A company that builds humanoid robots needs hands for them: a left and a right five-fingered bionic hand with six motors in each, sold as a pair. The robots work indoors in dry rooms. They pick up household and workshop objects, carry bags, press buttons and point. Each finger must therefore close by itself, and the thumb must both face the fingers and lie beside them. People and furniture will knock the fingers.

The robot's arm is fixed. It ends in a 45 mm round wrist with a quarter-turn bayonet. This takes a 35 mm core, 25 mm over two flats, with four lugs on a 42 mm circle. A cable with a four-pin push-pull plug brings supply and RS-485 to the side of the wrist.

The maker is a small robotics firm. It has machining, printing, sheet-metal, moulding, welding, finishing and electronics suppliers within reach, and buys catalogue drives and hardware.

| Target or limit | Value |
|---|---|
| Volume | 150 pairs a year |
| Mass | 540 g a hand |
| Length with coupling | 260 mm at most |
| Width over palm and fingers | 90 mm at most |
| Depth of the palm, thumb left out | 70 mm at most |
| Supply | 12 V, 6 A a hand at most |
| Fingertip force | 10 N |
| Thumb force | 12 N |
| Pull on the four hooked fingers | 80 N |
| Object held in a pinch | 0.5 kg, without time limit |
| Any motion, end to end, unloaded | 1.2 s at most |
| Motors running | a quarter of the time |
| Supply lost | grip stays closed |
| Knock on a finger's back | finger folds, nothing breaks |
| Stop on the hand | works if the software has crashed |

The designer's answer:

**What the grips ask**

In one hand, z runs from wrist to fingertips and x out of the palm. The 80 N pull puts 20 N on each finger, 25 mm above its knuckle. At the foot of the frame, 127 mm lower, that makes 80 × 0.127 = 10 N m. The fingertip and thumb forces size the motors. The power-loss and knock targets choose the mechanism.

**Six motors for eleven hinges**

1. *Motors in the palm.* Tendons from the forearm would have to be coupled anew at the bayonet each time a hand is fitted. Motors in the fingers lose too: the gearmotor is 35 mm long, and a finger's hinges stand 29 mm apart. Four 12 mm motors lie side by side in the palm. The knuckles are about 19 mm apart and the drive housings 14 mm wide, which leaves room for 2 mm frame ribs between them.

2. *One motor a finger, two for the thumb.* Each middle joint follows its knuckle through a link that crosses the line between the hinges: 70° at the knuckle gives 80° at the middle joint. The fingertips have a fixed bend in place of a third joint.

**Fingers that hold without current and fold when knocked**

3. *Lead screw, M4 x 0.7.* A ball screw runs more easily, but needs a brake to hold a grip. A worm wheel at the knuckle holds, but sends every knock into its teeth. The M4 thread has a lead angle of 3.6° against a friction angle of 7.9° (friction 0.12 on 60° threads), so it locks.
   - The 25:1 gearmotor gives 78 mN m at its 1 A limit. The thread turns that into 78 / 0.36 = 217 N.
   - The crank's arm is shortest with the finger closed: 7 mm. Less a tenth for friction, 217 × 7 × 0.9 = 1.37 N m.
   - There, 10 N at the longest fingertip needs 10 × 107 mm = 1.07 N m, with the coupled joint counted in, plus 0.08 N m against the springs. About 12 N is available.
   - The stroke is 10.9 mm. At 1,200 rpm the nut moves 14 mm/s, so closing takes 0.8 s.

4. *The nut pushes and never pulls.* A separate slider lies on the nut, and two links, one on each side of the screw, join it to the crank. A knock from behind lifts the slider off and the finger folds. A torsion spring and a pull spring open the finger with 29 to 76 N mm, against about 9 N mm of its own weight.

5. *Thrust stays out of the gearhead.* A 4 x 9 x 4 mm ball thrust bearing rests on a bronze gland screwed into the housing. The motor gives torque only, through a tang, and a slit clamp holds its case.

**A thumb that swings and bends**

6. *Swing by worm, 15:1.* The thumb pad stands 49 mm from the swing axis, so 0.5 kg needs 0.24 N m. The 100:1 gearmotor alone gives 0.15 N m and would need current to hold. With the worm it gives 0.15 × 15 × 0.28 = 0.63 N m, rated cautiously at 0.5, and the worm locks at 4.8°. The 15-tooth bronze wheel is throated, so that the hardened worm touches it along lines. Range is 90°, from facing the fingers to lying beside them, in 1.0 s.

7. *Bend by a screw inside the thumb.* A 10 mm motor fits the first segment and reaches into the second. It turns a 6-32 screw through a nut held between two ears of the thumb's carrier. Screw, bearing and motor sit in one bronze housing that rocks on trunnions; fixed rigidly, the screw would be bent as the angle changes. A 12 N pinch needs 110 N on the nut at its worst, with the thumb open. The motor gives 51 / 0.337 = 151 N at its 0.56 A limit. Crossed links curl the outer segment by 26° over the 55° of bend.

**A frame that carries, a skin that does not**

8. *Milled 6061 chassis.* A load-bearing printed shell would put 10 N m through 1.7 mm of resin and its screw bosses. Instead a 3 mm plate with three ribs takes it. Where the ribs step down from 10 to 5 mm, 5.6 N m gives about 57 MPa, against a yield strength of 240 MPa. At the foot, the two front M3 screws carry about 300 N each; class 8.8 bears over 2 kN.

9. *Printed skin in four parts.* Palm shell, thumb-boss cap, back shell and dome are each mirrored for the other hand. That makes eight shapes at 150 a year, too few for injection tools. Chassis, swing bracket and palm pad are mirrored too; fingers, thumb, motors and wrist serve both hands. Rubber pads face the palm, the fingers and the tips.

10. *Wrist in three turned parts.* Collar, barrel and spigot centre in one another on 40 mm pilots and are held by radial M2 screws. The barrel carries the four-pin socket in its side.

**Electrics**

11. *One board behind the finger drives*, under the dome. It carries the processor, three dual motor bridges, RS-485 and a 6 A fuse. Current limits add up to 4 × 1 + 2 × 0.56 = 5.1 A, and the 3.3 V electronics bring that to about 5.2 A. Gap pads lead the finger bridges' heat into the chassis. A button on the back clears a latch that shuts off all bridges without the processor.

12. *Leads.* Finger leads are 20 to 23 mm long. The thumb's lead runs in a sleeve, with slack, past the thumb's bend and swing joints to a tie on the chassis. Supply and bus pass through a slot in the wrist collar.

**Making**

- Milled 6061: chassis, brackets, knuckle bases and segments; bases and segments are anodised. The thumb's inner segment is hard anodised because steel studs turn in it.
- Thumb carrier: 7075, turned and milled, hard anodised, as shaft and bores run on the coat.
- Phosphor bronze, turned or milled: nuts, sliders, glands, bushes, thumb housing and worm wheel.
- Stainless 303 screws turned from bar; worm of 420, hardened.
- Links laser cut, then reamed, since a cut edge is no bearing.
- Shells, covers and tips printed in tough resin; pads compression moulded in NBR.
- Bought: gearmotors, thrust bearings, dowels, wrapped bushes, screws, switch and socket.

**Assembly and service**

1. Build each finger with its drive in its knuckle base.
2. Dowel and screw collar, fingers and swing drive to the chassis.
3. Fit the palm shell. Slide the worm wheel into the open boss, pass the thumb's shaft through it, clip it and bond the cap.
4. Fit barrel, gap pads and board; plug in the leads, and bond the thumb's inner cover over its lead.
5. Lay the button on its switch and close the back shell, then add dome, palm pad and spigot.
6. Zero the encoders against the stops.

Cap, pad and covers are bonded with a silicone that peels, which bares the fasteners behind them. Changing one finger with its drive still means removing the spigot, dome, back shell, board, pad, cap, thumb and palm shell. I accept that for a smooth palm.

**Check against the brief**

- Volume: met; nothing needs tools beyond rubber moulds and jigs.
- Mass, 540 g: missed. The estimate is about 595 g, to be weighed. Drives and wrist are the places to save. Before release the hand must lose 55 g, or the buyer must accept 595 g.
- Length: met, 234 mm. Width: met, about 78 mm. Depth: met, about 61 mm over dome and thumb boss.
- Arm's bayonet and plug: drawn with a 35 mm core, 25 mm over the flats and four lugs on a 42 mm circle. The fit is to be tried on the arm, and the buyer must name the make of plug.
- Supply: met, 12 V and 5.2 A.
- Fingertip 10 N: met by calculation, about 12 N at the current limit with the finger closed, its worst place.
- Thumb 12 N: met by calculation, 110 N needed of 151 N.
- Hook pull 80 N: to be tested. Frame and foot screws hold by calculation; knuckles and wrist joints are not yet proven, and must be calculated first.
- Pinch 0.5 kg: to be tested. With 10 N on each pad, its weight of 4.9 N needs a friction of 0.25. The rubber creeps while the drives stand locked, so the force left after hours is to be measured too.
- Time: met, 1.0 s for the slowest motion.
- Duty: met up to the quarter-time ratings, 0.8 N m at a knuckle and 0.95 N m at the thumb's bend. Full grips take about 1.15 and 1.1 N m; how often they may be repeated must be worked out from the windings' heat. Bridge temperature is to be tested.
- Supply lost: met at a friction of 0.12; to be tested under vibration. Below about 0.075 the thumb's screw and worm no longer lock, so friction in the grease must be measured before release.
- Knock on a finger: the slider frees it; to be tested.
- Stop: the latch shuts the bridges off without the processor; to be tested.

Weak spots: a hard side knock on the thumb reaches the worm wheel's teeth, as there is no slip clutch. One on its back reaches nut and gland, as its screw holds both ways. Both stay open: the blow they survive must be calculated, and a clutch or yielding link added if it is too small. The knuckle gaps and thumb recess are unsealed. The torsion spring has the least fatigue margin: with the finger closed, 33 N mm puts about 1,080 MPa into its 0.7 mm wire, over half the wire's strength, so its life is to be tested. The pull spring's hooks come next, with a margin estimated at 1.25. The model still has both springs as described here, and the 55 g has not yet been taken out of it.

design.py (build123d, millimetres) builds the pieces and their assembly, and ends with product, the parts list, where each made piece names the folder of its shop programs. Its other words: bodies: what moves as one, the first standing still; joins: how the copies of a body hold; joints: a tree, each at 0 in the pose drawn; stops: copies that meet at the end of a range; loops: pins that close a linkage; couples: gears, screws, belts and cables; springs: their two ends; order: each copy with the way it comes from, and how far; show: about six seconds of the product at work; stands: false if it is held, hung or bolted down; mounted: what a wall, door or bench holds; part_of: the larger machine; yearly: how many are made in a year; spec: the ratings, loads, sizes and flows of such a product; drives: what moves each axis; tools: tool points with their payload; harnesses: wires and cables with their ends, holds and runs, cut to length. Part 1 of 3:

FILE: design.py
"""A left and a right six-motor bionic hand, palms facing."""

from functools import cache
from math import acos, atan, atan2, cos, degrees, dist, hypot, pi, radians, sin, sqrt, tan

from build123d import *


# One hand: z from wrist to fingertips, x out of the palm, y toward the index finger.
# Outlines are lists of corners (u, v) or (u, v, radius).
RIGHT, LEFT = 0, 1
HANDS = (RIGHT, LEFT)
HAND_SPACING, HAND_LIFT, HAND_LEAN, HAND_TURN = 200.5, 1.87, 1.7, 1
RUNNING, PRESS = 0.03, 0.02  # a pin's reamed bore is this much over its size where it runs, and under where it is pressed in
LEAD_IN, END_PLAY = 0.3, 0.05
CLEARANCE = {1.6: 1.8, 2: 2.4, 2.2: 2.5, 2.5: 2.9, 3: 3.4}
PITCH = {1.6: 0.35, 2: 0.4, 2.5: 0.45, 3: 0.5, 4: 0.7}
DOWEL_D, DOWEL_LENGTH, DOWEL_HOLE = 2, 6, 3.2

# Wrist adapter
WRIST_D, WRIST_PILOT_D, BARREL_BORE, PILOT_PLAY = 45, 40, 35, 0.04
SPIGOT_END, BARREL_BOTTOM, BARREL_TOP, COLLAR_BOTTOM, COLLAR_CEILING, COLLAR_TOP = -1.5, 10.2, 37.4, 38, 46, 49
PLUG_LENGTH, SPIGOT_D, SPIGOT_FLATS, SPIGOT_WALL, LUG_GAP = 8, 35, 25, 1.8, 14.5
LUG_PROFILE = [(19, SPIGOT_END), (19.4, -1.1), (19.4, 0.8), (21, 2), (21, 5.4), (19.4, 6.6), (19.4, 8.9), (17.5, 8.9), (17.5, BARREL_BOTTOM)]
WRIST_SCREW_ROWS, WRIST_SCREW_SINK, WRIST_SCREW_WELL = (14.5, 42.2), 0.6, 4.6
BARREL_HOLLOW, BARREL_HOLLOW_ENDS, PORT_LAND_X, PLUG_BORE, PLUG_BORE_DEPTH = 42, (19.4, 35.4), -17.6, 34, 6.4
PORT_Z, PORT_D, PORT_PITCH, PORT_FACE_D, PORT_FACE_X = 25.8, 10, 0.75, 15, -20.8
FOOT_SCREWS, FOOT_DOWELS = [(x, y) for x in (-5, 3.5) for y in (-8, 8)], [(4.5, -14.5), (4.5, 14.5)]
CABLE_SLOT_X, CABLE_SLOT = -14.5, (6, 22)

# Hand shell. Rows: z, x of the crown, x and y of the dome's corner, x and y of its crease, half width,
# x and y of the heel's corner, x of the palm on the thumb side, radius there, and how far the section is a circle
NECK_R, NECK_EDGE_R, WALL, PALM_X, SPLIT_X = 25.7, 1.6, 1.7, 9.1, 2.8
HAND_ROWS = [
    (45, -25, -23, 10, -17, 21, 28, 22, 16, 22, 14, 1),
    (49, -25, -23.4, 10, -17.5, 23, 29, 22, 18, 21.6, 14, 0.62),
    (56, -24.2, -23.6, 11.5, -18, 26.6, 31.6, 22.2, 21.6, 20.6, 14, 0.1),
    (63, -24.2, -23, 18, -18, 30.4, 34, 21.6, 25.8, 20.2, 13, 0),
    (67.5, -26.6, -23.2, 24, -18.2, 32.4, 35.4, 20.8, 27.8, 19.6, 12, 0),
    (72, -30.2, -26.2, 26, -19.5, 33.6, 36.2, 20.4, 28.4, 16, 11, 0),
    (80, -31.6, -27.8, 27, -21, 34.6, 36.9, 20.6, 28.8, 11.6, 9, 0),
    (88, -32.3, -28.5, 27.6, -21.8, 35, 37.1, 20.6, 29, 9.8, 8, 0),
    (95, -32.8, -29, 28, -22.3, 35.2, 37.2, 14.8, 31.2, PALM_X, 7, 0),
    (103, -33.2, -29.4, 28.3, -22.8, 35.4, 37.2, PALM_X, 33, PALM_X, 7, 0),
    (124, -33.9, -30, 28.8, -23.4, 35.7, 37.3, PALM_X, 33.2, PALM_X, 7, 0),
    (149, -34.2, -30.4, 29, -23.8, 35.9, 37.5, PALM_X, 33.4, PALM_X, 7, 0),
]
DECK = [(-42, 134), (-20.5, 134.8), (-18, 138), (0, 138.8), (19, 139.6), (42, 139.2)]  # top edge, seen from the palm
TROUGH = [(-10, 141), (-16, 135.5, 6), (-23, 135.2, 8), (-38, 149)]  # between knuckles and guard
TROUGH_TILT = 1.7
COWL_ROWS = [(-18, -17, 6, 9.7, 8, 1), (-11, -14.2, 6, 9.55, 6, 1), (-3, -12.1, 6, 9.5, 3.4, 1)]  # limb rows of the rim behind a finger
COWL_OUTLINE = [(-20, -17.5), (3.2, -15.6), (3.2, -7.5), (-6, -7.2, 6), (-20, -3.2)]
SCALLOP_ROWS, SCALLOP_FRONT = [(-16, -15.4, -14.6, 4.6), (-13.5, -13.9, -12.5, 3.6), (-10, -12.7, -11.5, 3), (-5.9, -12, -11.6, 3)], -8  # between two cowls: z, x at its edges and in its middle, half width
DOME_SEAM = [(-15, 155), (-15, 74, 16), (-24, 64.5), (-40, 64.5), (-40, 155)]
VENTS, VENT_PITCH, VENT_RIB, VENT_RIB_DROP, VENT_FLOOR = 8, 8.4, 1.6, 1, 130.5
GUARD_POCKET = [(-16.5, -33.2), (-22.6, -33), (-28, -27), (-31.4, 0, 120), (-28, 27), (-22.6, 33), (-16.5, 33.2)]
DOME_SCREWS = [(-21, -12.6), (-21, 12.6)]
DOME_PEG_Z = 96
RECESS_X, RECESS_R, RECESS = 8.4, 2.5, [(14.5, 69.5, 3), (45, 69.5), (45, 101, 3), (14.5, 101, 6)]
LEAD_SLOT = [(15.5, 74.5, 1), (29.4, 74.5, 1), (29.4, 91.5, 1), (15.5, 91.5, 1)]
COVER_NOTCH, COVER_NOTCH_Z = (11, 11.2, 3.8), (76, 92)  # takes the corner of the bent thumb
BOSS_WIDTH, BOSS_BOTTOM, BOSS_WALL, BOSS_SEAM_X = 14.8, 53.6, 0.9, 17.6
BOSS_BLEND = 1.5
BUTTON_Z, BUTTON_D, BUTTON_X, BUTTON_TRAVEL, BEZEL_D = 56.4, 8.6, -26.6, 0.25, 16
BUTTON_DOME_D, BUTTON_DOME = 6, 0.8
BUTTON_PANEL, BUTTON_PANEL_HEIGHT = [(-8.6, 47), (8.6, 47), (10.2, 57, 30), (13.6, 64.4), (-13.6, 64.4), (-10.2, 57, 30)], 0.4
PAD_THICKNESS, PAD_EDGE, PAD_CORNER = 1.2, 3.1, 2.2
PALM_PAD = [(-45, 67.4), (9.5, 67.4, 3), (9.5, 90, 8), (15, 102.5, 6), (45, 102.5), *[(y, z - 0.3) for y, z in DECK[::-1]]]
WAVES, WAVE_TOP, WAVE_PITCH, WAVE_WIDTH, WAVE_HEIGHT = 4, 130, 6.4, 2.7, 0.35
WAVE = [(-34, -1.8), (-22, -1.3), (-7, -2), (8, 0), (22, 2.2), (30, 1.5)]

# Chassis and main board
CHASSIS_FRONT, CHASSIS_THICKNESS, FOOT_HEIGHT, FOOT_FRONT, FOOT_HALF = -8, 3, 5, 7, 18
CHASSIS_BACK = CHASSIS_FRONT - CHASSIS_THICKNESS
CHASSIS = [(-FOOT_HALF, COLLAR_TOP), (FOOT_HALF, COLLAR_TOP), (25.6, 55.5, 3), (34.4, 82, 6), (34.4, 128, 2), (-34.4, 128, 2), (-34.4, 82, 6), (-29.6, 66, 6)]
RIBS, RIB_WIDTH, RIB_STEPS = [(-14, -17.4), (0.3, 0.3), (17, 17)], 2, [(121, 5), (106, 10)]  # y at foot and top; z of a step's end, and its height
MOTOR_WINDOW, SWING_WINDOW = 8.4, [(-21, 56.4, 2.1), (-16.4, 56.4, 2.1), (-16.4, 65, 2.1), (-21, 65, 2.1)]
SHELL_SCREWS = [(y, z) for z in (86, 122) for y in (-31.3, 31.3)]
LUG_THICKNESS = 3.2
PALM_POST, PALM_POST_TOP = (15, 0), 55.5
TIE_BRIDGES, TIE_HOLE_D = [(-7.4, 64), (8.8, 64)], 2.9
TIE_HOLES = [(y + side * 3, z) for y, z in TIE_BRIDGES for side in (-1, 1)]
BOARD_X, BOARD_THICKNESS, POST_THREAD = -14.5, 1.6, 5.1
BOARD = [(-5.5, 51, 1), (5.5, 51, 1), (5.5, 62, 1), (3.6, 64, 1), (3.6, 86, 1), (28, 86, 1), (28, 123, 1), (-28, 123, 1), (-28, 86, 1), (-3.6, 86, 1), (-3.6, 64, 1), (-5.5, 62, 1)]
BOARD_SCREWS, POST_D = [(-25.2, 120), (25.2, 120), (0, 106.8), (0, 62.4)], 4.6  # the last one's head is 20 mm from the supply socket, whose plug is 13 long
FINGER_BRIDGES, GAP_PAD, GAP_PAD_THICKNESS, GAP_PAD_SQUEEZE = [(-17, 100.6), (17, 100.6)], 7, 1, 0.2
SPRING_LANE, SPRING_LANE_DEPTH = 5.8, 2.2
SWITCH_BODY, SWITCH_HEIGHT = 3.5, 4.3
MOTOR_SOCKETS, SUPPLY_SOCKET_Z = [*((y, 89.5) for y in (-22.6, -11.7, 11.7, 22.6)), (-5.2, 101.5), (5.2, 101.5)], 95
SUPPLY_PEGS, SUPPLY_PEG_OFFSET = (-3.75, 3.75), 7.18  # of a Molex Nano-Fit header

# One finger: origin on the knuckle axis, z along the finger, x toward the palm side
KNUCKLE_X = -0.5
FINGERS = {"little": (-28.3, 146.8, -4), "ring": (-9.5, 150.6, -1.8), "middle": (9.3, 152, 0.8), "index": (28.1, 152, 2.8)}  # y, z, fan
BEND_Z = {"little": 47.8, "ring": 57.5, "middle": 61, "index": 57.5}
KNUCKLE_RANGE = 70
KNUCKLE, MIDDLE_JOINT = (0, 0), (2.6, 29)
CRANK_PIN, ANCHOR_PIN, CURL_PIN = (-5.8, -6.8), (5, -3), (-0.9, 25.2)
HINGE_D, LINK_PIN_D, BUSH_D, BUSH_LENGTH = 2.5, 2, 4, 3
LINK_THICKNESS, TWIN_THICKNESS, LINK_EYE, LINK_WIDTH, LINK_BOW = 2, 1.5, 2.2, 3, 1.2
HEX_FLATS = 3.6  # the recess round each pin's end
CHEEK_WIDTH, CHANNEL_WIDTH, TONGUE_WIDTH, KNUCKLE_R = 14, 10.2, 10, 10.3
FORK_GAP, FORK_FRONT, FORK_FLOOR, LINK_SLOT, LINK_SLOT_FLOOR = 6.4, 3.5, -4.3, 2.5, -5.5
# Limb rows: place along it, back, front, half width, radius at the back, radius at the front
INNER_ROWS = [(-13, -10.3, 10.6, 8.1, 6.4, 2.8), (-4, -10.1, 11.5, 8.1, 6.4, 2.8), (6, -9.6, 11.9, 8.1, 6.3, 2.8), (14, -8.9, 11.2, 8, 6.1, 2.5), (22, -8.1, 9.5, 7.8, 5.9, 1.8), (34, -6.8, 5.6, 7.5, 5.6, 1.6)]
INNER_OUTLINE = [(-12, -1), (-9.2, -6.6, 8), (-4.4, -10.8, 8), (6, -11.2, 4), (12.5, -3, 6), (13, 28.6), (6.6, 28.6), (5, 33.2, 3), (-3, 29.4, 6), (-12, 28.4)]
COVER_OUTLINE = [(-7.4, -14), (-7.4, -6.6, 1), (-4.4, -4.6, 1.6), (-1.6, 23.4, 2.6), (8, 26.8), (15, 26.8), (15, -14)]
COVER_CORE = [(-13, -15), (4, -15), (4, -9, 2), (9.6, -3, 4), (10, 9, 40), (7.9, 21.5, 12), (6.2, 25.6, 1.6), (15, 27.5), (15, 36), (-13, 36)]
CHANNEL = [(-13, -15), (-13, -4.8), (-7.3, -4.8), (-7.3, 4), (-5.1, 4), (-5.1, 36), (15, 36), (15, 29.5), (6.1, 29.5), (6.1, 25.9), (15, 25.9), (15, -15)]
NOTCH_TOP, GRIP_WIDTH = 4.6, 10
GRIP_FACE = [(12.2, NOTCH_TOP), (11.4, 15), (8.9, 25.4)]  # three points of its arc
GRIP_THICKNESS = 1
OUTER_ROOT = [(28, -7.4, 5.2, 7.3, 5.6, 5), (38, -6.8, 5.2, 7, 5.4, 5)]
# Fingertip, measured from the fixed bend
TIP_ROWS = [(-3, -5.9, 4.5, 6.6, 5.2, 3.8), (1, -5.1, 5.8, 6.55, 5.1, 3.2), (8, -2.7, 8.1, 6.4, 5, 3), (15, -0.2, 10.4, 6.3, 4.7, 3), (17.5, 1, 9.7, 5.8, 4, 3), (19.1, 2.3, 8, 4.6, 2.7, 2.3), (19.9, 3.9, 5.9, 2.7, 0.9, 0.9)]
TIP_SEAT = [(3.7, -2.2), (9.1, 14.2), (4, 21.5), (16, 21.5), (16, -6.2)]
TIP_PAD_PROUD = 0.4
OUTER_UNDERSIDE = [(-12, 29), (-3.2, 30, 6), (2.6, 33.3), (9, 38.4)]
BONE_FRONT, TANG_THICKNESS, TANG_WIDTH, TANG_LENGTH, GLUE_GAP = 0.8, 2.4, 5.6, 5, 0.1
BONE_POCKET_WIDTH, BONE_POCKET_FLOOR, BONE_POCKET_START, BONE_SOLID_END = 8, -4, 35, 7  # lightens the finger
PIMPLE_D, PIMPLE_HEIGHT, PIMPLE_PITCH = 1.1, 0.3, 2.4

# What the six drives share, measured from a gearmotor's face
MOTOR_D, MOTOR_PLAY, MOTOR_SHAFT_D, LEAD_OUTLET, DRIVE_SLOT, DRIVE_SLOT_DEPTH, TANG_PLAY = 12, 0.02, 3, 2.5, 1.5, 2.5, 0.2
CLAMP_LENGTH, CLAMP_WALL, CLAMP_LUG, CLAMP_FILLET, CLAMP_SCREW_D, SPOT_FACE_D, SLIT = 6, 0.9, (-3.3, 1.7), 1.6, 1.6, 3.2, 0.5
GLAND_D, GLAND_PITCH, GLAND_LENGTH, GLAND_FLANGE, GLAND_RELIEF, GLAND_MOUTH_D, GLAND_TAPPED, GLAND_CORE = 11, 0.5, 4.5, 0.8, 0.9, 4.5, 5.3, 6.1
SPANNER_HOLES, SPANNER_HOLE_D = (-3.7, 3.7), 1.5
JOURNAL_D, THRUST_D, THRUST_WIDTH, RACE_WIDTH = 4, 9, 4, 1.2  # an F4-9M ball thrust bearing
SCREW_D, SHOULDER_D, REAMER_RUN_OUT = 4, 5.8, 0.55

# Finger drive
BASE_DEPTH, BASE_WIDTH, BASE_R, BASE_TOP, MOTOR_FACE, SCREW_X, FINGER_MOTOR_LENGTH = 15, 14, 5.5, -12.8, -45, 0.5, 35
POCKET_BOTTOM, NECK_BACK, LINK_LANE_X, LINK_LANE, ACCESS_D = -35, -2.6, 1.2, (-16, -4.2), 2.3
NUT_DEPTH, NUT_PLAY, NUT_BOTTOM, NUT_TOP, SLIDER_PIN, SLIDER_TOP, SLIDER_WIDTH = 6.6, 0.05, -34.9, -29.7, (SCREW_X, -27.3), -23.85, 7
POCKET_FLOOR = SCREW_X + NUT_DEPTH / 2 + NUT_PLAY
THRUST_SEAT = MOTOR_FACE + GLAND_LENGTH + THRUST_WIDTH
THRUST_ROOM_D, THRUST_ROOM_TOP, SCREW_WAY_D, SLIDER_BORE, BASE_THREAD = THRUST_D + 0.2, THRUST_SEAT + 0.3, SHOULDER_D + 0.4, SCREW_D + 0.3, 3.8
BASE_SCREWS, BASE_DOWELS, COVER_SCREW_Z = [(-5.2, -37), (5.2, -37)], [(-5.2, -42), (5.2, -42)], -33
SPRING_WIRE, SPRING_R, SPRING_PITCH, SPRING_TURNS, SPRING_LEGS, SPRING_PRELOAD = 0.7, 2.8, 0.74, 7, (4.2, 12), 40
SPRING_PIN, PULL_WIRE, PULL_D, PULL_COILS, PULL_STRETCH = (-5.6, -32.8), 0.5, 5, 29, 8
PULL_TENSION = 1  # newtons wound into the pull spring's coils
PULL_LENGTH = dist(SPRING_PIN, CRANK_PIN) - LINK_PIN_D  # between the pins in its hooks, with the finger open

# Thumb. The carrier's x points along the thumb; each segment has x along it and z toward its gripping side
SWING_AXIS, SWING, SWING_RANGE, THUMB_RANGE = (20, 24), 18, 90, 55
THUMB_ROOT, THUMB_RISE, OUTER_RISE, TIP_RISE = (7.7, 76.1), 28, 27, 17
THUMB_JOINT, TIE_PIN, WALL_HOLE = (36.2, 9.2), (15.8, -2.4), (30.2, 15.6)
THUMB_CURL_PIN, TIP_PIN, TIP_LUG_GAP, TIP_LUG_FLOOR = (-1, -7.5), (20, 0), 4.6, 1.6
THUMB_ANCHOR, THUMB_INNER_FLOOR, THUMB_CEILING, THUMB_OUTER_FLOOR = (0.6, 3.8), -3.9, 18.3, -10.4
THUMB_TANG_END, THUMB_TANG_BACK, THUMB_TANG_FRONT, THUMB_TANG_WIDTH = 18, -6.5, -1.5, 6
THUMB_INSIDE, THUMB_PIN_LENGTH, EAR_GAP, EAR_WIDTH = 14, 16, 10.4, 13.8
CARRIER_BOTTOM, CARRIER_FLOOR, EAR, EAR_R = 69.9, 73, (-1.5, 83.3), 3.3
OPEN_STOP_X, OPEN_STOP_WIDTH, SCREW_NOTCH_X, SCREW_NOTCH_D, SCREW_NOTCH_Z = 8.6, 9.4, -2.9, 5.5, 70.5
HUB_BACK, HUB_WIDTH, HUB_SLOT_FLOOR, ANCHOR_LENGTH = 3.6, 7, 74, 12
BOLT_HEAD, BOLT_SCREW_D, BOLT_SCREW_LENGTH, BOLT_THREAD = 0.6, 1.6, 2.5, 3.6
PIVOT_D, PIVOT_JOURNAL, PIVOT_SPIGOT = 4, (THUMB_INSIDE - EAR_GAP) / 2, (THUMB_PIN_LENGTH - THUMB_INSIDE) / 2 - END_PLAY
THUMB_INNER_ROWS = [(-8, -7.4, 20.2, 8.6, 3.6, 3.7), (42, -4.8, 19.8, 8.6, 3.6, 3.7)]
THUMB_COVER_WALL, THUMB_COVER_ROOF, LIP_WIDTH, LIP_BACK, LIP_TOP = 1.3, 1.7, 14.4, 11.5, 11.6
THUMB_FACET, THUMB_FACET_DEPTH = [(-8, 4), (4, 0.6, 20), (16, 0, 40), (28.2, 0.6, 6), (27.6, 24), (-8, 24)], 0.15
THUMB_INNER_COVER = [(-0.9, 22), (-0.9, 18.4), (2.6, 13.4, 4), (0.2, 6), (13, 3.8, 16), (21.6, 8, 10), (27.4, 22)]
THUMB_OUTER_ROWS = [(-9, -13.5, 12, 8.6, 3.6, 2.6), (27, -11.8, 5, 8.6, 3.6, 2.6)]
THUMB_OUTER_END, THUMB_OUTER_R = (0.3, -4.5), 8.3
THUMB_OUTER_COVER = [(8, 12), (3.8, 3.9), (2.8, -2, 1.8), (18.6, 3.2), (23.2, 3.6), (23.2, 12)]
THUMB_TIP_ROWS = [(0, -12.2, 4.6, 8.3, 4.5, 3.5), (15.5, -11.9, 4.1, 8, 5, 3.5), (20.5, -10.9, 4, 7.85, 5, 3.5), (26, -10.6, 3.8, 7.6, 5, 3.5), (29.3, -9.5, 2.6, 6.7, 4.6, 3.8), (31, -7.6, 0.4, 5, 3.4, 3.2), (31.8, -5, -2.2, 2.6, 1.2, 1.2)]
THUMB_TIP_SEAM = [(5.2, 7), (5.4, -0.6), (15.2, -14)]
THUMB_TIP_SEAT = [(6.4, 3), (26.6, 2.3), (33, -4.4), (33, 8), (6.4, 8)]

# Screw drive that bends the thumb
THUMB_SCREW_TIP, HOUSING_BACK, THUMB_MOTOR_X, TRUNNION_X, CRADLE_END = -6.4, 8.8, 17, 20.3, 25
THUMB_SCREW_D, THUMB_PITCH, THUMB_RELIEF_D, THUMB_RELIEF = 3.505, 25.4 / 32, 2.5, 1.3  # 6-32 UNC
THUMB_SCREW_HEAD, THUMB_FLANGE_D, THUMB_FLANGE, THUMB_HUB_D, TRUNNION_D, CRADLE_GAP = 3, 7.4, 1, 5.5, 3, 12.1
THUMB_GLAND_D, THUMB_GLAND_LENGTH, THUMB_GLAND_SKIRT_D, THUMB_GLAND_TAPPED, THUMB_GLAND_SEAT = 10, THUMB_SCREW_HEAD - THUMB_FLANGE - END_PLAY, 9.4, 2.1, 2.9
THUMB_SPANNER_HOLE = (1, 1.2)  # diameter and depth
THUMB_NUT_LENGTH, THUMB_NUT_WIDTH, STUB_D, STUB_SEAT = 5, 10.2, 3, 2.3
HOOK, HOOK_WIDTH, HOOK_ROOM_Z = [(11.4, 6), (11.4, -4.8, 2.5), (16.3, -4.8), (16.3, -4.1), (13.6, -3.2, 1.3), (13.6, 6)], 2, -5.2
THUMB_MOTOR_D, THUMB_MOTOR_LENGTH, MOTOR_ROOM_Z, MOTOR_ROOM_WIDTH = 10, 30, -11.3, 8.4
LEAD_CLIP, LEAD_D = (4, 3.6, 17), 2.6

# Worm drive that swings the thumb
MODULE, WHEEL_TEETH, PRESSURE_ANGLE, WORM_D, BACKLASH, SWING_MOTOR_LENGTH = 0.7, 15, 25, 8.4, 0.06, 34
WHEEL_D, WHEEL_WIDTH, THROAT_WIDTH = 12.6, 5.4, 4
THROAT = [(WHEEL_D / 2, THROAT_WIDTH / 2), (MODULE * (WHEEL_TEETH / 2 + 1), 0), (WHEEL_D / 2, -THROAT_WIDTH / 2)]  # three points of its arc
WORM_LEAD = pi * MODULE
WORM_CENTRES = (MODULE * WHEEL_TEETH + WORM_D) / 2
WORM_PHASE = WORM_LEAD * ((SWING - 180) * WHEEL_TEETH / 360 % 1)  # puts a groove at the nearest tooth
WORM_TIP_SEAT, WORM_START, WORM_END, WORM_THRUST_SEAT, WORM_NECK_D, WORM_ROOM_D = -3.1, -2.75, 2.8, 4.6, 6.4, 10.2
WORM_SHOULDER_D, WORM_FLANGE_D, WORM_FLANGE = 4.5, 6, 0.8
WORM_ROOM_FLOOR = WORM_TIP_SEAT - WORM_FLANGE
WORM_MOUTH = WORM_THRUST_SEAT + THRUST_WIDTH + GLAND_LENGTH
UPPER_BUSH, LOWER_BUSH, SHAFT_FLATS, SHAFT_PLAY, SHAFT_FILLET = (6, 8), (4, 5.5), 4.5, 0.05, 0.4  # a bush's bore and outside; the shaft's hard coat takes up half of its play
BRACKET_TOP, BRACKET_SEAT, BRACKET_BOTTOM, BRACKET_R, WHEEL_SLOT_R = 69.5, 67.7, 56.1, 6.1, 6.4
SWING_WORM_Z = (BRACKET_SEAT + BRACKET_BOTTOM) / 2
STOP_HALF_ANGLE, STOP_OVERRUN, STOP_INNER_R, STOP_ROOM_R = 20, 0.3, 4.5, 7.8
BRACKET_LEG, BRACKET_SCREWS, BRACKET_THREAD, BRACKET_DOWEL = (18.05, 25), [(21.6, 58.7), (21.6, 66.9)], 6, (21.6, 62.8)
CLIP_GROOVE_D, CLIP_GROOVE_WIDTH, CLIP_D, CLIP_THICKNESS = 3.2, 0.7, 7, 0.6  # DIN 6799 3.2

# Sketches and features


def outline(corners):
    """A face from its corners, each sharp or rounded."""
    points, path = [Vector(c[0], c[1]) for c in corners], []
    for k, corner in enumerate(corners):
        at = points[k]
        if len(corner) == 2:
            path.append([at])
            continue
        back, on = (points[k - 1] - at).normalized(), (points[(k + 1) % len(points)] - at).normalized()
        half = acos(back.dot(on)) / 2
        run, rise = corner[2] / tan(half), corner[2] / sin(half) - corner[2]
        path.append([at + back * run, at + (back + on).normalized() * rise, at + on * run])
    edges = []
    for part, following in zip(path, path[1:] + path[:1]):
        if len(part) == 3:
            edges.append(Edge.make_three_point_arc(*part))
        if (part[-1] - following[0]).length > 1e-6:
            edges.append(Edge.make_line(part[-1], following[0]))
    face = Face(Wire(edges))
    return face if face.normal_at().Z > 0 else -face


def oblong(u0, u1, v0, v1, radius=0):
    return [(u, v, radius) if radius else (u, v) for u, v in ((u0, v0), (u1, v0), (u1, v1), (u0, v1))]


def disc(centre, radius):
    return Pos(*centre) * Face(Wire.make_circle(radius))


def turned(point, angle, about=(0, 0)):
    """A point of a frame that stands at `about`, turned by `angle`."""
    c, s = cos(radians(angle)), sin(radians(angle))
    return about[0] + point[0] * c - point[1] * s, about[1] + point[0] * s + point[1] * c


def sector(middle, half, inner):
    """All beyond a radius, within `half` degrees of the direction `middle`."""
    return outline([(0, 0), *(turned((20, 0), middle + k * half) for k in (-1, 0, 1))]) - disc((0, 0), inner)


def hexagon(flats, at=(0, 0), *radius):
    return [(*turned((flats / 2 / cos(pi / 6), 0), 60 * k, at), *radius) for k in range(6)]


def wheel_bore():
    """A sliding fit on the swing shaft and its two flats."""
    with BuildSketch() as section:
        Circle(UPPER_BUSH[0] / 2)
        Rectangle(10, SHAFT_FLATS, mode=Mode.INTERSECT)
    return section.face()


def as_face(shape):
    return outline(shape) if isinstance(shape, list) else shape


def along_x(shape, x0, x1, mode=Mode.ADD):
    """Extrudes a (y, z) sketch."""
    return extrude(Plane.YZ.offset(x0) * as_face(shape), x1 - x0, dir=(1, 0, 0), mode=mode)


def along_y(shape, y0, y1, mode=Mode.ADD):
    """Extrudes an (x, z) sketch."""
    return extrude(Plane.XZ.offset(-y0) * as_face(shape), y1 - y0, dir=(0, 1, 0), mode=mode)


def along_z(shape, z0, z1, mode=Mode.ADD):
    """Extrudes an (x, y) sketch."""
    return extrude(Plane.XY.offset(z0) * as_face(shape), z1 - z0, dir=(0, 0, 1), mode=mode)


def across(shape, width=120, mode=Mode.ADD):
    """Extrudes an (x, z) sketch evenly to both sides."""
    return along_y(shape, -width / 2, width / 2, mode)


def both_sides(shape, inside, outside, mode=Mode.ADD):
    """Extrudes an (x, z) sketch on each side, between two widths."""
    along_y(shape, inside / 2, outside / 2, mode)
    along_y(shape, -outside / 2, -inside / 2, mode)


def spun(profile, at=Plane.XY, mode=Mode.ADD):
    """Revolves an (r, z) profile about the plane's normal."""
    return revolve(at * (Plane.XZ * outline(profile)), Axis(at.origin, at.z_dir), mode=mode)


def drilled(d, at, way, depth):
    extrude(Plane(at, z_dir=way) * disc((0, 0), d / 2), depth, mode=Mode.SUBTRACT)


def tapped(d, at, way, depth):
    """A blind thread, with the tap drill's run-on and point."""
    core, end = (d - PITCH[d]) / 2, depth + 2 * PITCH[d]
    spun([(0, 0), (d / 2, 0), (d / 2, depth), (core, depth), (core, end), (0, end + core * tan(radians(20)))], Plane(at, z_dir=way), Mode.SUBTRACT)


def countersunk(d, at, way, depth):
    """Seat for an ISO 10642 screw whose head's face lies at `at`."""
    head, hole = 1.12 * d, CLEARANCE[d] / 2
    spun([(0, -0.5), (head + 0.5, -0.5), (hole, head - hole), (hole, depth), (0, depth)], Plane(at, z_dir=way), Mode.SUBTRACT)


def lead_in(d, at, way):
    """Chamfers the mouth of a bore."""
    spun([(0, 0), (d / 2 + LEAD_IN, 0), (0, d / 2 + LEAD_IN)], Plane(at, z_dir=way), Mode.SUBTRACT)


def blind_seat(d, at, way, depth):
    """A reamed hole, with the run-out of its flat-bottomed drill."""
    drilled(d, at, way, depth)
    drilled(round(d - 0.2, 1), at, way, depth + REAMER_RUN_OUT)


def gland_seat(at, way):
    """The bore that centres a gland's flange, and its M11 x 0.5."""
    drilled(MOTOR_D + MOTOR_PLAY, at, way, GLAND_FLANGE)
    drilled(GLAND_D, at, way, GLAND_TAPPED)
    drilled(GLAND_D - GLAND_PITCH, at, way, GLAND_CORE)


def clamp_screw_head(d):
    return -d / 2 - CLAMP_WALL - 1.7, CLAMP_LUG[1], -(CLAMP_LENGTH + SLIT) / 2


def motor_clamp(d):
    """Slit collar that centres a gearmotor by its case and holds it at any angle; in the motor's frame."""
    x, y, z = clamp_screw_head(d)
    with BuildSketch() as section:
        Circle(d / 2 + CLAMP_WALL)
        add(outline(oblong(x - 1.8, 0, *CLAMP_LUG)))
        fillet(section.vertices().filter_by(lambda v: x < v.X < 0), CLAMP_FILLET)
    with BuildPart() as clamp:
        along_z(section.sketch, -CLAMP_LENGTH, 0)
        drilled(d + MOTOR_PLAY, (0, 0, 0), (0, 0, -1), CLAMP_LENGTH)
        lead_in(d + MOTOR_PLAY, (0, 0, -CLAMP_LENGTH), (0, 0, 1))
        drilled(SPOT_FACE_D, (x, y, z), (0, 1, 0), 5)
        drilled(CLEARANCE[CLAMP_SCREW_D], (x, y, z), (0, -1, 0), y)
        drilled(CLAMP_SCREW_D, (x, y, z), (0, -1, 0), 8)
        across(oblong(-20, 0, -CLAMP_LENGTH, 0), SLIT, Mode.SUBTRACT)
        across(oblong(-20, -d / 3, -SLIT, 0), mode=Mode.SUBTRACT)
    return clamp.part


def drive_slot(mouth):
    """Takes the tang of a gearmotor whose face stands at `mouth` on the z axis."""
    across(oblong(-5, 5, mouth - DRIVE_SLOT_DEPTH, mouth + DRIVE_SLOT_DEPTH), DRIVE_SLOT, Mode.SUBTRACT)


def pin_hole(at, d, width=0, recess=0):
    """A reamed cross hole, with a lead-in on one side of `width`; `recess` is the width left between the hexagonal recesses at its ends."""
    across(disc(at, d / 2), mode=Mode.SUBTRACT)
    if width:
        lead_in(d, (at[0], width / 2, at[1]), (0, -1, 0))
    if recess:
        both_sides(hexagon(HEX_FLATS, at, 0.55), recess, 30, Mode.SUBTRACT)  # round corners


def pimples(rows, count):
    """Staggered grip pimples; each row is (x, z, the angle of the surface's normal)."""
    cones = []
    for k, (x, z, angle) in enumerate(rows):
        normal, n = Vector(cos(radians(angle)), 0, sin(radians(angle))), count - k % 2
        for j in range(n):
            foot = Vector(x, (j - (n - 1) / 2) * PIMPLE_PITCH, z) - normal * PIMPLE_HEIGHT
            cones.append(Solid.make_cone(PIMPLE_D * 0.7, PIMPLE_D * 0.3, 2 * PIMPLE_HEIGHT, Plane(foot, x_dir=(0, 1, 0), z_dir=normal)))
    add(cones)


def in_line(start, end, count, angle):
    return [(start[0] + (end[0] - start[0]) * k / (count - 1), start[1] + (end[1] - start[1]) * k / (count - 1), angle) for k in range(count)]


def even(rows, count, sizes=4):
    """Rows at even steps, on curves that pass through the given ones without overshoot."""
    steps = [dist(a[:sizes], b[:sizes]) for a, b in zip(rows, rows[1:])]
    rates = [[(v - u) / h for u, v in zip(a, b)] for a, b, h in zip(rows, rows[1:], steps)]
    slopes = [rates[0], *([2 * p * q / (p + q) if p * q > 0 else 0 for p, q in zip(a, b)] for a, b in zip(rates, rates[1:])), rates[-1]]
    out = []
    for i in range(count):
        s, k = i * sum(steps) / (count - 1), 0
        while k < len(steps) - 1 and s > steps[k]:
            s, k = s - steps[k], k + 1
        t, h = s / steps[k], steps[k]
        out.append([(1 + 2 * t) * (1 - t) ** 2 * a + t * (1 - t) ** 2 * h * p + t * t * (3 - 2 * t) * b + t * t * (t - 1) * h * q
                    for a, b, p, q in zip(rows[k], rows[k + 1], slopes[k], slopes[k + 1])])
    return out


def limb(rows, wall=0, at=Plane.XY):
    """A finger-shaped solid through limb rows; with `wall`, the room inside it."""
    sections = []
    for z, back, front, half, back_r, front_r in even(rows, 3 * len(rows) - 4) if len(rows) > 2 else rows:
        back, front, half, back_r, front_r = back + wall, front - wall, half - wall, back_r - wall, front_r - wall
        section = outline([(back, -half, back_r), (front, -half, front_r), (front, half, front_r), (back, half, back_r)])
        sections.append((at.offset(z) * section).outer_wire())
    return Solid.make_loft(sections)


def thumb_limb(rows, wall=0):
    return limb(rows, wall, Plane((0, 0, 0), x_dir=(0, 0, 1), z_dir=(1, 0, 0)))


def for_hand(part, hand):
    """The right hand's piece, or its mirror image for the left."""
    return mirror(part, Plane.XZ) if hand == LEFT else part


# Frames within the right hand


def finger_frame(name):
    y, z, fan = FINGERS[name]
    return Pos(KNUCKLE_X, y, z) * Rot(-fan, 0, 0)


def at_pin(point, y=0):
    return Pos(point[0], y, point[1])


def spot(frame, x=0, y=0, z=0):
    return (frame * Pos(x, y, z)).position


CARRIER_FRAME = Pos(*SWING_AXIS) * Rot(0, 0, SWING)
THUMB_INNER_FRAME = CARRIER_FRAME * at_pin(THUMB_ROOT) * Rot(0, -THUMB_RISE, 0)
THUMB_OUTER_FRAME = THUMB_INNER_FRAME * at_pin(THUMB_JOINT) * Rot(0, -OUTER_RISE, 0)
THUMB_TIP_FRAME = THUMB_OUTER_FRAME * at_pin(TIP_PIN) * Rot(0, -TIP_RISE, 0)
THUMB_TAIL = turned((THUMB_CURL_PIN[0] - TIP_PIN[0], THUMB_CURL_PIN[1] - TIP_PIN[1]), -TIP_RISE)  # the link pin, seen from the tip
THUMB_EAR = turned((EAR[0] - THUMB_ROOT[0], EAR[1] - THUMB_ROOT[1]), -THUMB_RISE)  # the carrier's ear, seen from the inner segment
THUMB_SCREW_Z = THUMB_EAR[1]
TRUNNION = (TRUNNION_X, THUMB_SCREW_Z)
# The worm's frame: origin at the mesh, z toward its motor, x toward its wheel. A motor's frame: origin on its face, z along its shaft
WORM_FRAME = Plane((SWING_AXIS[0] - WORM_CENTRES, SWING_AXIS[1], SWING_WORM_Z), x_dir=(1, 0, 0), z_dir=(0, -1, 0)).location
SWING_MOTOR = WORM_FRAME * Pos(0, 0, WORM_MOUTH) * Rot(180, 0, 0)
THUMB_CLAMP = Plane((THUMB_MOTOR_X, 0, THUMB_SCREW_Z), x_dir=(0, 0, 1), z_dir=(-1, 0, 0)).location  # within the inner segment
THUMB_MOTOR = THUMB_INNER_FRAME * THUMB_CLAMP * Rot(0, 0, 180)
FINGER_MOTOR = Pos(SCREW_X, 0, MOTOR_FACE)
BOARD_FRAME = Plane((BOARD_X, 0, 0), x_dir=(0, 0, 1), z_dir=(-1, 0, 0)).location
SWITCH_FRAME = BOARD_FRAME * Pos(BUTTON_Z, 0, BOARD_THICKNESS)
RADIAL = [Vector(1, 0, 0), Vector(0, 1, 0), Vector(-1, 0, 0), Vector(0, -1, 0)]


def wrist_screw_head(way, z):
    return way * (WRIST_D / 2 - WRIST_SCREW_SINK) + Vector(0, 0, z)


def wrist_screw_seat(way, z):
    head, hole = WRIST_SCREW_WELL / 2, CLEARANCE[2] / 2
    spun([(0, -1), (head, -1), (head, 2.24 - head), (hole, 2.24 - hole), (hole, 4), (0, 4)], Plane(wrist_screw_head(way, z), z_dir=-way), Mode.SUBTRACT)


# Wrist adapter


def spigot_profile():
    top, plug = BARREL_BOTTOM + PLUG_LENGTH, (WRIST_PILOT_D - PILOT_PLAY) / 2
    return [(0, SPIGOT_END), *LUG_PROFILE, (plug, BARREL_BOTTOM), (plug, top - 0.5), (plug - 0.5, top), (0, top)]


def barrel_profile():
    r, pilot, bore, seat = WRIST_D / 2, WRIST_PILOT_D / 2, BARREL_BORE / 2, BARREL_BOTTOM + PLUG_LENGTH
    neck = pilot - PILOT_PLAY / 2
    return [(pilot + 0.3, BARREL_BOTTOM), (r - 0.4, BARREL_BOTTOM), (r, BARREL_BOTTOM + 0.4), (r, BARREL_TOP - 0.3), (r - 0.3, BARREL_TOP), (neck, BARREL_TOP),
            (neck, COLLAR_CEILING - 0.6), (neck - 0.6, COLLAR_CEILING), (bore, COLLAR_CEILING), (bore, seat), (pilot, seat), (pilot, BARREL_BOTTOM + 0.3)]


def collar_profile():
    r, pilot = WRIST_D / 2, WRIST_PILOT_D / 2
    return [(0, COLLAR_CEILING), (pilot, COLLAR_CEILING), (pilot, COLLAR_BOTTOM + 0.3), (pilot + 0.3, COLLAR_BOTTOM), (r - 0.3, COLLAR_BOTTOM),
            (r, COLLAR_BOTTOM + 0.3), (r, COLLAR_TOP - 0.5), (r - 0.5, COLLAR_TOP), (0, COLLAR_TOP)]


def make_end_spigot():
    top, plug = BARREL_BOTTOM + PLUG_LENGTH, WRIST_PILOT_D / 2
    with BuildSketch() as hollow:
        Circle(SPIGOT_D / 2 - SPIGOT_WALL)
        Rectangle(SPIGOT_FLATS - 2 * SPIGOT_WALL, WRIST_D, mode=Mode.INTERSECT)
        fillet(hollow.vertices(), 3.2)
    with BuildSketch() as waste:  # two flats and two gaps leave four bayonet lugs
        Rectangle(LUG_GAP, 60)
        Circle(SPIGOT_D / 2, mode=Mode.SUBTRACT)
        fillet(waste.vertices().filter_by(lambda v: abs(v.Y) < 20), 1.6)
        with Locations((SPIGOT_FLATS / 2 + 10, 0), (-SPIGOT_FLATS / 2 - 10, 0)):
            Rectangle(20, 60)
    with BuildPart() as spigot:
        spun(spigot_profile())
        along_z(waste.sketch, SPIGOT_END, BARREL_BOTTOM, Mode.SUBTRACT)
        along_z(hollow.sketch, SPIGOT_END, top, Mode.SUBTRACT)
        drilled(PLUG_BORE, (0, 0, top), (0, 0, -1), PLUG_BORE_DEPTH)
        for way in RADIAL:
            drilled(2, way * plug + Vector(0, 0, WRIST_SCREW_ROWS[0]), -way, 5.5)
            drilled(2 - PITCH[2], (0, 0, WRIST_SCREW_ROWS[0]), way, plug)
    return spigot.part


def barrel_hollow():
    """Thins the barrel's wall, but for a land round the socket."""
    with BuildSketch() as hollow:
        Circle(BARREL_HOLLOW / 2)
        add(outline(oblong(-30, PORT_LAND_X, -30, 30)), mode=Mode.SUBTRACT)
        fillet(hollow.vertices().filter_by(lambda v: v.X < 0), 8.1)
    return hollow.sketch


def make_wrist_barrel():
    with BuildPart() as barrel:
        spun(barrel_profile())
        along_z(barrel_hollow(), *BARREL_HOLLOW_ENDS, Mode.SUBTRACT)
        for way in RADIAL:
            wrist_screw_seat(way, WRIST_SCREW_ROWS[0])
            drilled(2, (0, 0, WRIST_SCREW_ROWS[1]), way, WRIST_D)
        drilled(PORT_D, (0, 0, PORT_Z), (-1, 0, 0), WRIST_D)  # M10 x 0.75 for the panel socket
        drilled(PORT_FACE_D, (PORT_FACE_X, 0, PORT_Z), (-1, 0, 0), 5)
    return barrel.part


def make_wrist_collar():
    with BuildPart() as collar:
        spun(collar_profile())
        for way in RADIAL:
            wrist_screw_seat(way, WRIST_SCREW_ROWS[1])
        for x, y in FOOT_SCREWS:
            countersunk(3, (x, y, COLLAR_CEILING), (0, 0, 1), 4)
        for x, y in FOOT_DOWELS:
            drilled(DOWEL_D + RUNNING, (x, y, COLLAR_TOP), (0, 0, -1), 4)
            lead_in(DOWEL_D + RUNNING, (x, y, COLLAR_TOP), (0, 0, -1))
        drilled(CLEARANCE[2.2], (*PALM_POST, COLLAR_CEILING), (0, 0, 1), 4)
        with BuildSketch(Plane.XY.offset(COLLAR_CEILING)):
            with Locations((CABLE_SLOT_X, 0)):
                SlotOverall(CABLE_SLOT[1], CABLE_SLOT[0], rotation=90)
        extrude(amount=COLLAR_TOP - COLLAR_CEILING, mode=Mode.SUBTRACT)
    return collar.part


# Shells


def hand_section(row):
    """Control points of the hand's section, from the crown round the little finger's side."""
    z, crown, corner_x, corner_y, crease_x, crease_y, half, heel_x, heel_y, palm_x, palm_r, circle = row
    corners = [(crown, 0, 11), (corner_x, -corner_y, 1.5), (crease_x, -crease_y, 2), (-7, -half, 6), (6, -half + 0.3, 3), (heel_x, -heel_y, 2.5),
               (heel_x, 7, 3), (palm_x, 14, 2.5), (palm_x, half - 0.3, palm_r), (-7, half, 6), (crease_x, crease_y, 2), (corner_x, corner_y, 1.5)]
    points = []
    for k, (x, y, blend) in enumerate(corners):
        at = Vector(x, y, z)
        before, after = (Vector(*corners[j % len(corners)][:2], z) - at for j in (k - 1, k + 1))
        points += [at + before * min(blend / before.length, 0.62 if k == 8 else 0.34), at, at + after * min(blend / after.length, 0.55 if k == 8 else 0.34)]
    return [p + (Vector(p.X, p.Y).normalized() * (NECK_R + 0.15) - Vector(p.X, p.Y)) * circle for p in points]


@cache
def hand_body(grow=0):
    """The hand's skin from neck to knuckle guard, grown or shrunk by a thickness."""
    net = [hand_section(row) for row in even(HAND_ROWS, 36, 1)]
    sections = []
    for i, ring in enumerate(net):
        points = []
        for j, at in enumerate(ring):
            around = (ring[(j + 1) % len(ring)] - at).normalized() + (at - ring[j - 1]).normalized()
            up = net[min(i + 1, len(net) - 1)][j] - net[max(i - 1, 0)][j]
            out = Vector(around.Y, -around.X).normalized()
            points.append(at + out * grow * hypot(1, up.dot(out) / up.Z) * 2 / around.length)
        sections.append(Wire([Edge.make_bspline(points, range(len(points) + 1), 3, periodic=True)]))
    return Solid.make_loft(sections)


def thumb_boss(wall=0):
    """The boss under the thumb, or the room in it."""
    x, y = SWING_AXIS
    r = BOSS_WIDTH / 2 - wall
    with BuildPart() as boss:
        along_z([(-4, y - r - 6, 4), (x - 6, y - r - 0.6, 8), (x + r, y - r, r - 0.1), (x + r, y + r, r - 0.1), (6, y + r, 8), (-4, y - wall, 4)], BOSS_BOTTOM + wall, BRACKET_TOP + wall)
        fillet(boss.edges().group_by(Axis.Z)[0], 3.2 - wall)
    return boss.part


def cover_notch(wall=0):
    (x, y, r), (low, high) = COVER_NOTCH, COVER_NOTCH_Z
    along_z([(x - wall, 17), (x - wall, y - wall, r + wall), (25, y - wall), (25, 17)], low - wall, high, Mode.SUBTRACT)


def knuckle_cowl():
    """The raised rim behind one finger."""
    with BuildPart() as cowl:
        add(limb(COWL_ROWS))
        across(COWL_OUTLINE, mode=Mode.INTERSECT)
    return cowl.part


def cowl_scallops():
    """The hollow blends that join the cowls into one rim."""
    with BuildPart() as scallop:
        for z, edge, middle, half in SCALLOP_ROWS:
            with BuildSketch(Plane.XY.offset(z)):
                with BuildLine():
                    ThreePointArc((edge, -half), (middle, 0), (edge, half))
                    Polyline((edge, half), (SCALLOP_FRONT, half), (SCALLOP_FRONT, -half), (edge, -half))
                make_face()
        loft()
    knuckles = list(FINGERS.values())
    return [Pos(KNUCKLE_X, (y0 + y1) / 2, (z0 + z1) / 2) * Rot(-(fan0 + fan1) / 2, 0, 0) * scallop.part for (y0, z0, fan0), (y1, z1, fan1) in zip(knuckles, knuckles[1:])]

def finger_room():
    """What one finger and its base need inside the shells."""
    front, half = BASE_DEPTH / 2 + 0.3, BASE_WIDTH / 2 + 0.3
    with BuildPart() as room:
        across(disc(KNUCKLE, 12.5), 16.9)
        along_x(oblong(-20, 20, -20, 20), -20, -11.2, Mode.SUBTRACT)
        along_z([(-10.6, -half), (front, -half, BASE_R), (front, half, BASE_R), (-10.6, half)], MOTOR_FACE - CLAMP_LENGTH - 0.3, 0)
        across(oblong(0, front, BASE_TOP - 0.3, 0), TONGUE_WIDTH + 0.6)
        along_z(disc((0.2 - hypot(*CRANK_PIN), 0), SPRING_LANE / 2), POCKET_BOTTOM, 0)  # the pull spring swings out with the crank pin
    return room.part


@cache
def hand_shell():
    """Palm shell, back shell and dome, before they are parted."""
    with BuildPart() as room:
        add(hand_body(-WALL))
        along_z(oblong(-50, 50, -50, 50), 40, COLLAR_CEILING + 0.8, Mode.SUBTRACT)
        along_x([*[(y, z - WALL) for y, z in DECK], (42, 155), (-42, 155)], CHASSIS_BACK - 0.5, 30, Mode.SUBTRACT)
        step_y, step_z = DECK[1]  # a rib under the deck's step
        along_x(oblong(step_y, step_y + 4.5, step_z - WALL - 0.2, 140), CHASSIS_BACK - 0.5, 30, Mode.SUBTRACT)
        across(oblong(-40, CHASSIS_BACK - 0.5, VENT_FLOOR - 1.5, 155), mode=Mode.SUBTRACT)
        along_x([(13, BRACKET_TOP - 1.4, 4), (46, BRACKET_TOP - 1.4), (46, 102.5), (13, 102.5, 7)], RECESS_X - 1.5, 30, Mode.SUBTRACT)
        cover_notch(1.5)
    with BuildSketch() as pockets:  # between the ribs of the knuckle guard
        add(outline(GUARD_POCKET))
        with GridLocations(0, VENT_PITCH, 1, VENTS - 1):
            Rectangle(90, VENT_RIB, mode=Mode.SUBTRACT)
    with BuildPart() as trough:
        across([*TROUGH, (-38, 160), (-10, 160)])
    tilted = trough.part.rotate(Axis((0, 0, 135), (1, 0, 0)), TROUGH_TILT)
    with BuildPart() as over_ribs:
        add(Pos(0, 0, -VENT_RIB_DROP) * tilted)
        along_z(GUARD_POCKET, VENT_FLOOR, 155, Mode.INTERSECT)
    with BuildPart() as panel:
        add(hand_body(BUTTON_PANEL_HEIGHT))
        along_x(BUTTON_PANEL, -40, -15, Mode.INTERSECT)
    with BuildPart() as recess:
        along_x(RECESS, RECESS_X, 30)
        fillet(recess.edges().group_by(Axis.X)[0].filter_by(lambda e: e.center().Z < RECESS[0][1] + 0.1), RECESS_R)
    neck = HAND_ROWS[0][0]
    with BuildPart() as shell:
        add(hand_body())
        add(thumb_boss())
        fillet(shell.edges(Select.NEW).filter_by(lambda e: e.center().Z < BRACKET_TOP - 0.1), BOSS_BLEND)
        along_x([*DECK, (42, 155), (-42, 155)], -19, 30, Mode.SUBTRACT)
        add(panel.part)
        spun([(NECK_R - 3, neck - 0.2), (NECK_R + 0.3, neck + 0.1, NECK_EDGE_R), (NECK_R + 3.3, neck + 4), (40, neck + 4), (40, neck - 0.2)], mode=Mode.SUBTRACT)
        add(tilted, mode=Mode.SUBTRACT)
        add([finger_frame(name) * knuckle_cowl() for name in FINGERS])
        add(cowl_scallops())
        add(over_ribs.part, mode=Mode.SUBTRACT)
        along_z(pockets.sketch, VENT_FLOOR, 155, Mode.SUBTRACT)
        add(recess.part, mode=Mode.SUBTRACT)
        cover_notch()
        bezel = Plane((0, 0, BUTTON_Z), z_dir=(-1, 0, 0))
        spun([(0, 21), (BEZEL_D / 2, 21), (BEZEL_D / 2, 23.4), (6.4, 25.8, 1), (5.2, 25.8, 0.5), (4.6, 25), (0, 25)], bezel)
        add(room.part, mode=Mode.SUBTRACT)
        add(thumb_boss(BOSS_WALL), mode=Mode.SUBTRACT)
        add([finger_frame(name) * finger_room() for name in FINGERS], mode=Mode.SUBTRACT)
        along_x(LEAD_SLOT, 5, 12, Mode.SUBTRACT)
        (edge, low, _), (_, high, _) = LEAD_SLOT[1:3]  # a bevel behind its edge leads the cable round the index motor
        along_z([(RECESS_X - 0.2, edge - 0.4), (RECESS_X - 2, edge + 2), (RECESS_X - 2, edge - 0.4)], low + 1, high - 1, Mode.SUBTRACT)
        drilled(WRIST_D + 0.5, (0, 0, 40), (0, 0, 1), COLLAR_TOP - 39.7)
        drilled(BUTTON_D + 0.5, bezel.origin, bezel.z_dir, 30)
    return shell.part


def boss_seam(gap=0, mode=Mode.INTERSECT):
    y = SWING_AXIS[1] - BOSS_WIDTH / 2
    along_x(oblong(y - 0.8 - gap, 45, BOSS_BOTTOM - 0.5 - gap, BRACKET_TOP + 0.2), BOSS_SEAM_X, 40, mode)


@cache
def make_palm_shell(hand=RIGHT):
    if hand == LEFT:
        return for_hand(make_palm_shell(), hand)
    x, y = PALM_POST
    with BuildPart() as shell:
        add(hand_shell())
        along_x(oblong(-50, 50, 30, 160), -50, SPLIT_X, Mode.SUBTRACT)
        boss_seam(GLUE_GAP, Mode.SUBTRACT)
        # room for the swing bracket, a post on the collar and two seats on the knuckle bases
        along_x(oblong(9.5, SWING_AXIS[1] + BRACKET_R + 0.25, BRACKET_BOTTOM - 0.3, BRACKET_TOP + 0.3), 0, BOSS_SEAM_X, Mode.SUBTRACT)
        along_z([(x - 3, y - 3, 2.9), (21.5, y - 3), (21.5, y + 3), (x - 3, y + 3, 2.9)], COLLAR_TOP, PALM_POST_TOP)
        drilled(1.7, (x, y, COLLAR_TOP), (0, 0, 1), PALM_POST_TOP - COLLAR_TOP)
        for name in ("little", "index"):
            seat = spot(finger_frame(name), BASE_DEPTH / 2, 0, COVER_SCREW_Z)
            along_x(disc((seat.Y, seat.Z), 3.5), seat.X, PALM_X - 1)
            countersunk(2, (PALM_X - 0.1, seat.Y, seat.Z), (-1, 0, 0), 3)
    return shell.part


@cache
def make_boss_cap(hand=RIGHT):
    """Goes on after the thumb; without it the worm wheel and the shaft's clip lie open."""
    if hand == LEFT:
        return for_hand(make_boss_cap(), hand)
    with BuildPart() as cap:
        add(hand_shell())
        boss_seam()
    return cap.part


@cache
def make_back_shell(hand=RIGHT):
    if hand == LEFT:
        return for_hand(make_back_shell(), hand)
    lug_back, ledge = CHASSIS_BACK - LUG_THICKNESS, VENT_FLOOR - 1.5
    with BuildPart() as shell:
        add(hand_shell())
        along_x(oblong(-50, 50, 30, 160), SPLIT_X, 50, Mode.SUBTRACT)
        across(DOME_SEAM, mode=Mode.SUBTRACT)
        # lugs for the chassis screws and the dome screws
        for y, z in SHELL_SCREWS:
            along_x(oblong(*sorted((y * 0.91, y * 1.14)), z - 3.5, z + 3.5), lug_back, CHASSIS_BACK)
            drilled(CLEARANCE[2], (CHASSIS_BACK, y, z), (-1, 0, 0), LUG_THICKNESS)
        for x, y in DOME_SCREWS:
            along_y([(x - 3, ledge - 5.5), (-12.7, ledge - 5.5), (-12.7, ledge + 1), (-14.8, ledge + 1), (-14.8, ledge), (x - 3, ledge)], y - 3, y + 3)
            drilled(1.7, (x, y, ledge), (0, 0, -1), 6)
    return shell.part


@cache
def make_dome(hand=RIGHT):
    if hand == LEFT:
        return for_hand(make_dome(), hand)
    with BuildPart() as dome:
        add(hand_shell())
        across(DOME_SEAM, mode=Mode.INTERSECT)
        for side in (-1, 1):  # tongues that locate it in the back shell
            along_z([(-19.5, side * 32.4), (-12.6, side * 32.4), (-12.6, side * 34.1), (-15.3, side * 34.1), (-15.3, side * 35), (-19.5, side * 34.6)], DOME_PEG_Z - 6.2, DOME_PEG_Z + 4.2)
        for x, y in DOME_SCREWS:
            drilled(CLEARANCE[2.2], (x, y, VENT_FLOOR), (0, 0, -1), 2)
    return dome.part


def palm_pad_blank():
    """The pad's outer face and all that lies under it."""
    with BuildSketch() as waves:
        for k in range(WAVES):
            upper, lower = ([(y, WAVE_TOP - k * WAVE_PITCH + z + edge) for y, z in WAVE] for edge in (WAVE_WIDTH / 2, -WAVE_WIDTH / 2))
            with BuildLine():
                Spline(upper)
                SagittaArc(upper[-1], lower[-1], WAVE_WIDTH / 2)
                Spline(lower)
                SagittaArc(lower[0], upper[0], WAVE_WIDTH / 2)
            make_face()
    with BuildPart() as ribs:
        along_x(waves.sketch, PAD_EDGE + 1, 20)
        add(hand_body(PAD_THICKNESS + WAVE_HEIGHT), mode=Mode.INTERSECT)
    with BuildPart() as pad:
        add(hand_body(PAD_THICKNESS))
        along_x(PALM_PAD, PAD_EDGE, 40, Mode.INTERSECT)
        add(ribs.part)
    return pad.part


def palm_pad_corners(mode=Mode.ADD):
    """What rounding takes off the pad's four corners on the sides of the hand."""
    for (y, z), up in ((PALM_PAD[0], 1), (PALM_PAD[4], 1), (PALM_PAD[5], -1), (PALM_PAD[-1], -1)):
        centre = PAD_EDGE + PAD_CORNER - 0.1, z + up * (PAD_CORNER - 0.5)
        square = outline(oblong(0, centre[0], centre[1], centre[1] - up * 2 * PAD_CORNER))
        along_y(square - disc(centre, PAD_CORNER), *sorted((y / 2, y)), mode)


@cache
def make_palm_pad(hand=RIGHT):
    if hand == LEFT:
        return for_hand(make_palm_pad(), hand)
    with BuildPart() as pad:
        add(palm_pad_blank())
        add(hand_body(), mode=Mode.SUBTRACT)
        palm_pad_corners(Mode.SUBTRACT)
    return pad.part


def make_button():
    """A dome in a flat ring; along z from the switch's plunger."""
    top, r = BOARD_X - BOARD_THICKNESS - SWITCH_HEIGHT - BUTTON_X, BUTTON_D / 2
    with BuildPart() as button:
        spun([(0, 0), (r + 1, 0), (r + 1, 1.5), (r, 1.5), (r, top - 0.5, 0.5), (BUTTON_DOME_D / 2, top - 0.5), (BUTTON_DOME_D / 4, top - 0.5 + BUTTON_DOME, 5), (0, top - 0.5 + BUTTON_DOME)])
    return button.part


# Chassis


def under_bases(points):
    """Points (y, z) of a knuckle base, on the chassis under each finger."""
    return [turned(point, -fan, knuckle) for *knuckle, fan in FINGERS.values() for point in points]


def gap_pad_outline():
    return oblong(-GAP_PAD / 2, GAP_PAD / 2, -GAP_PAD / 2, GAP_PAD / 2, 0.5)
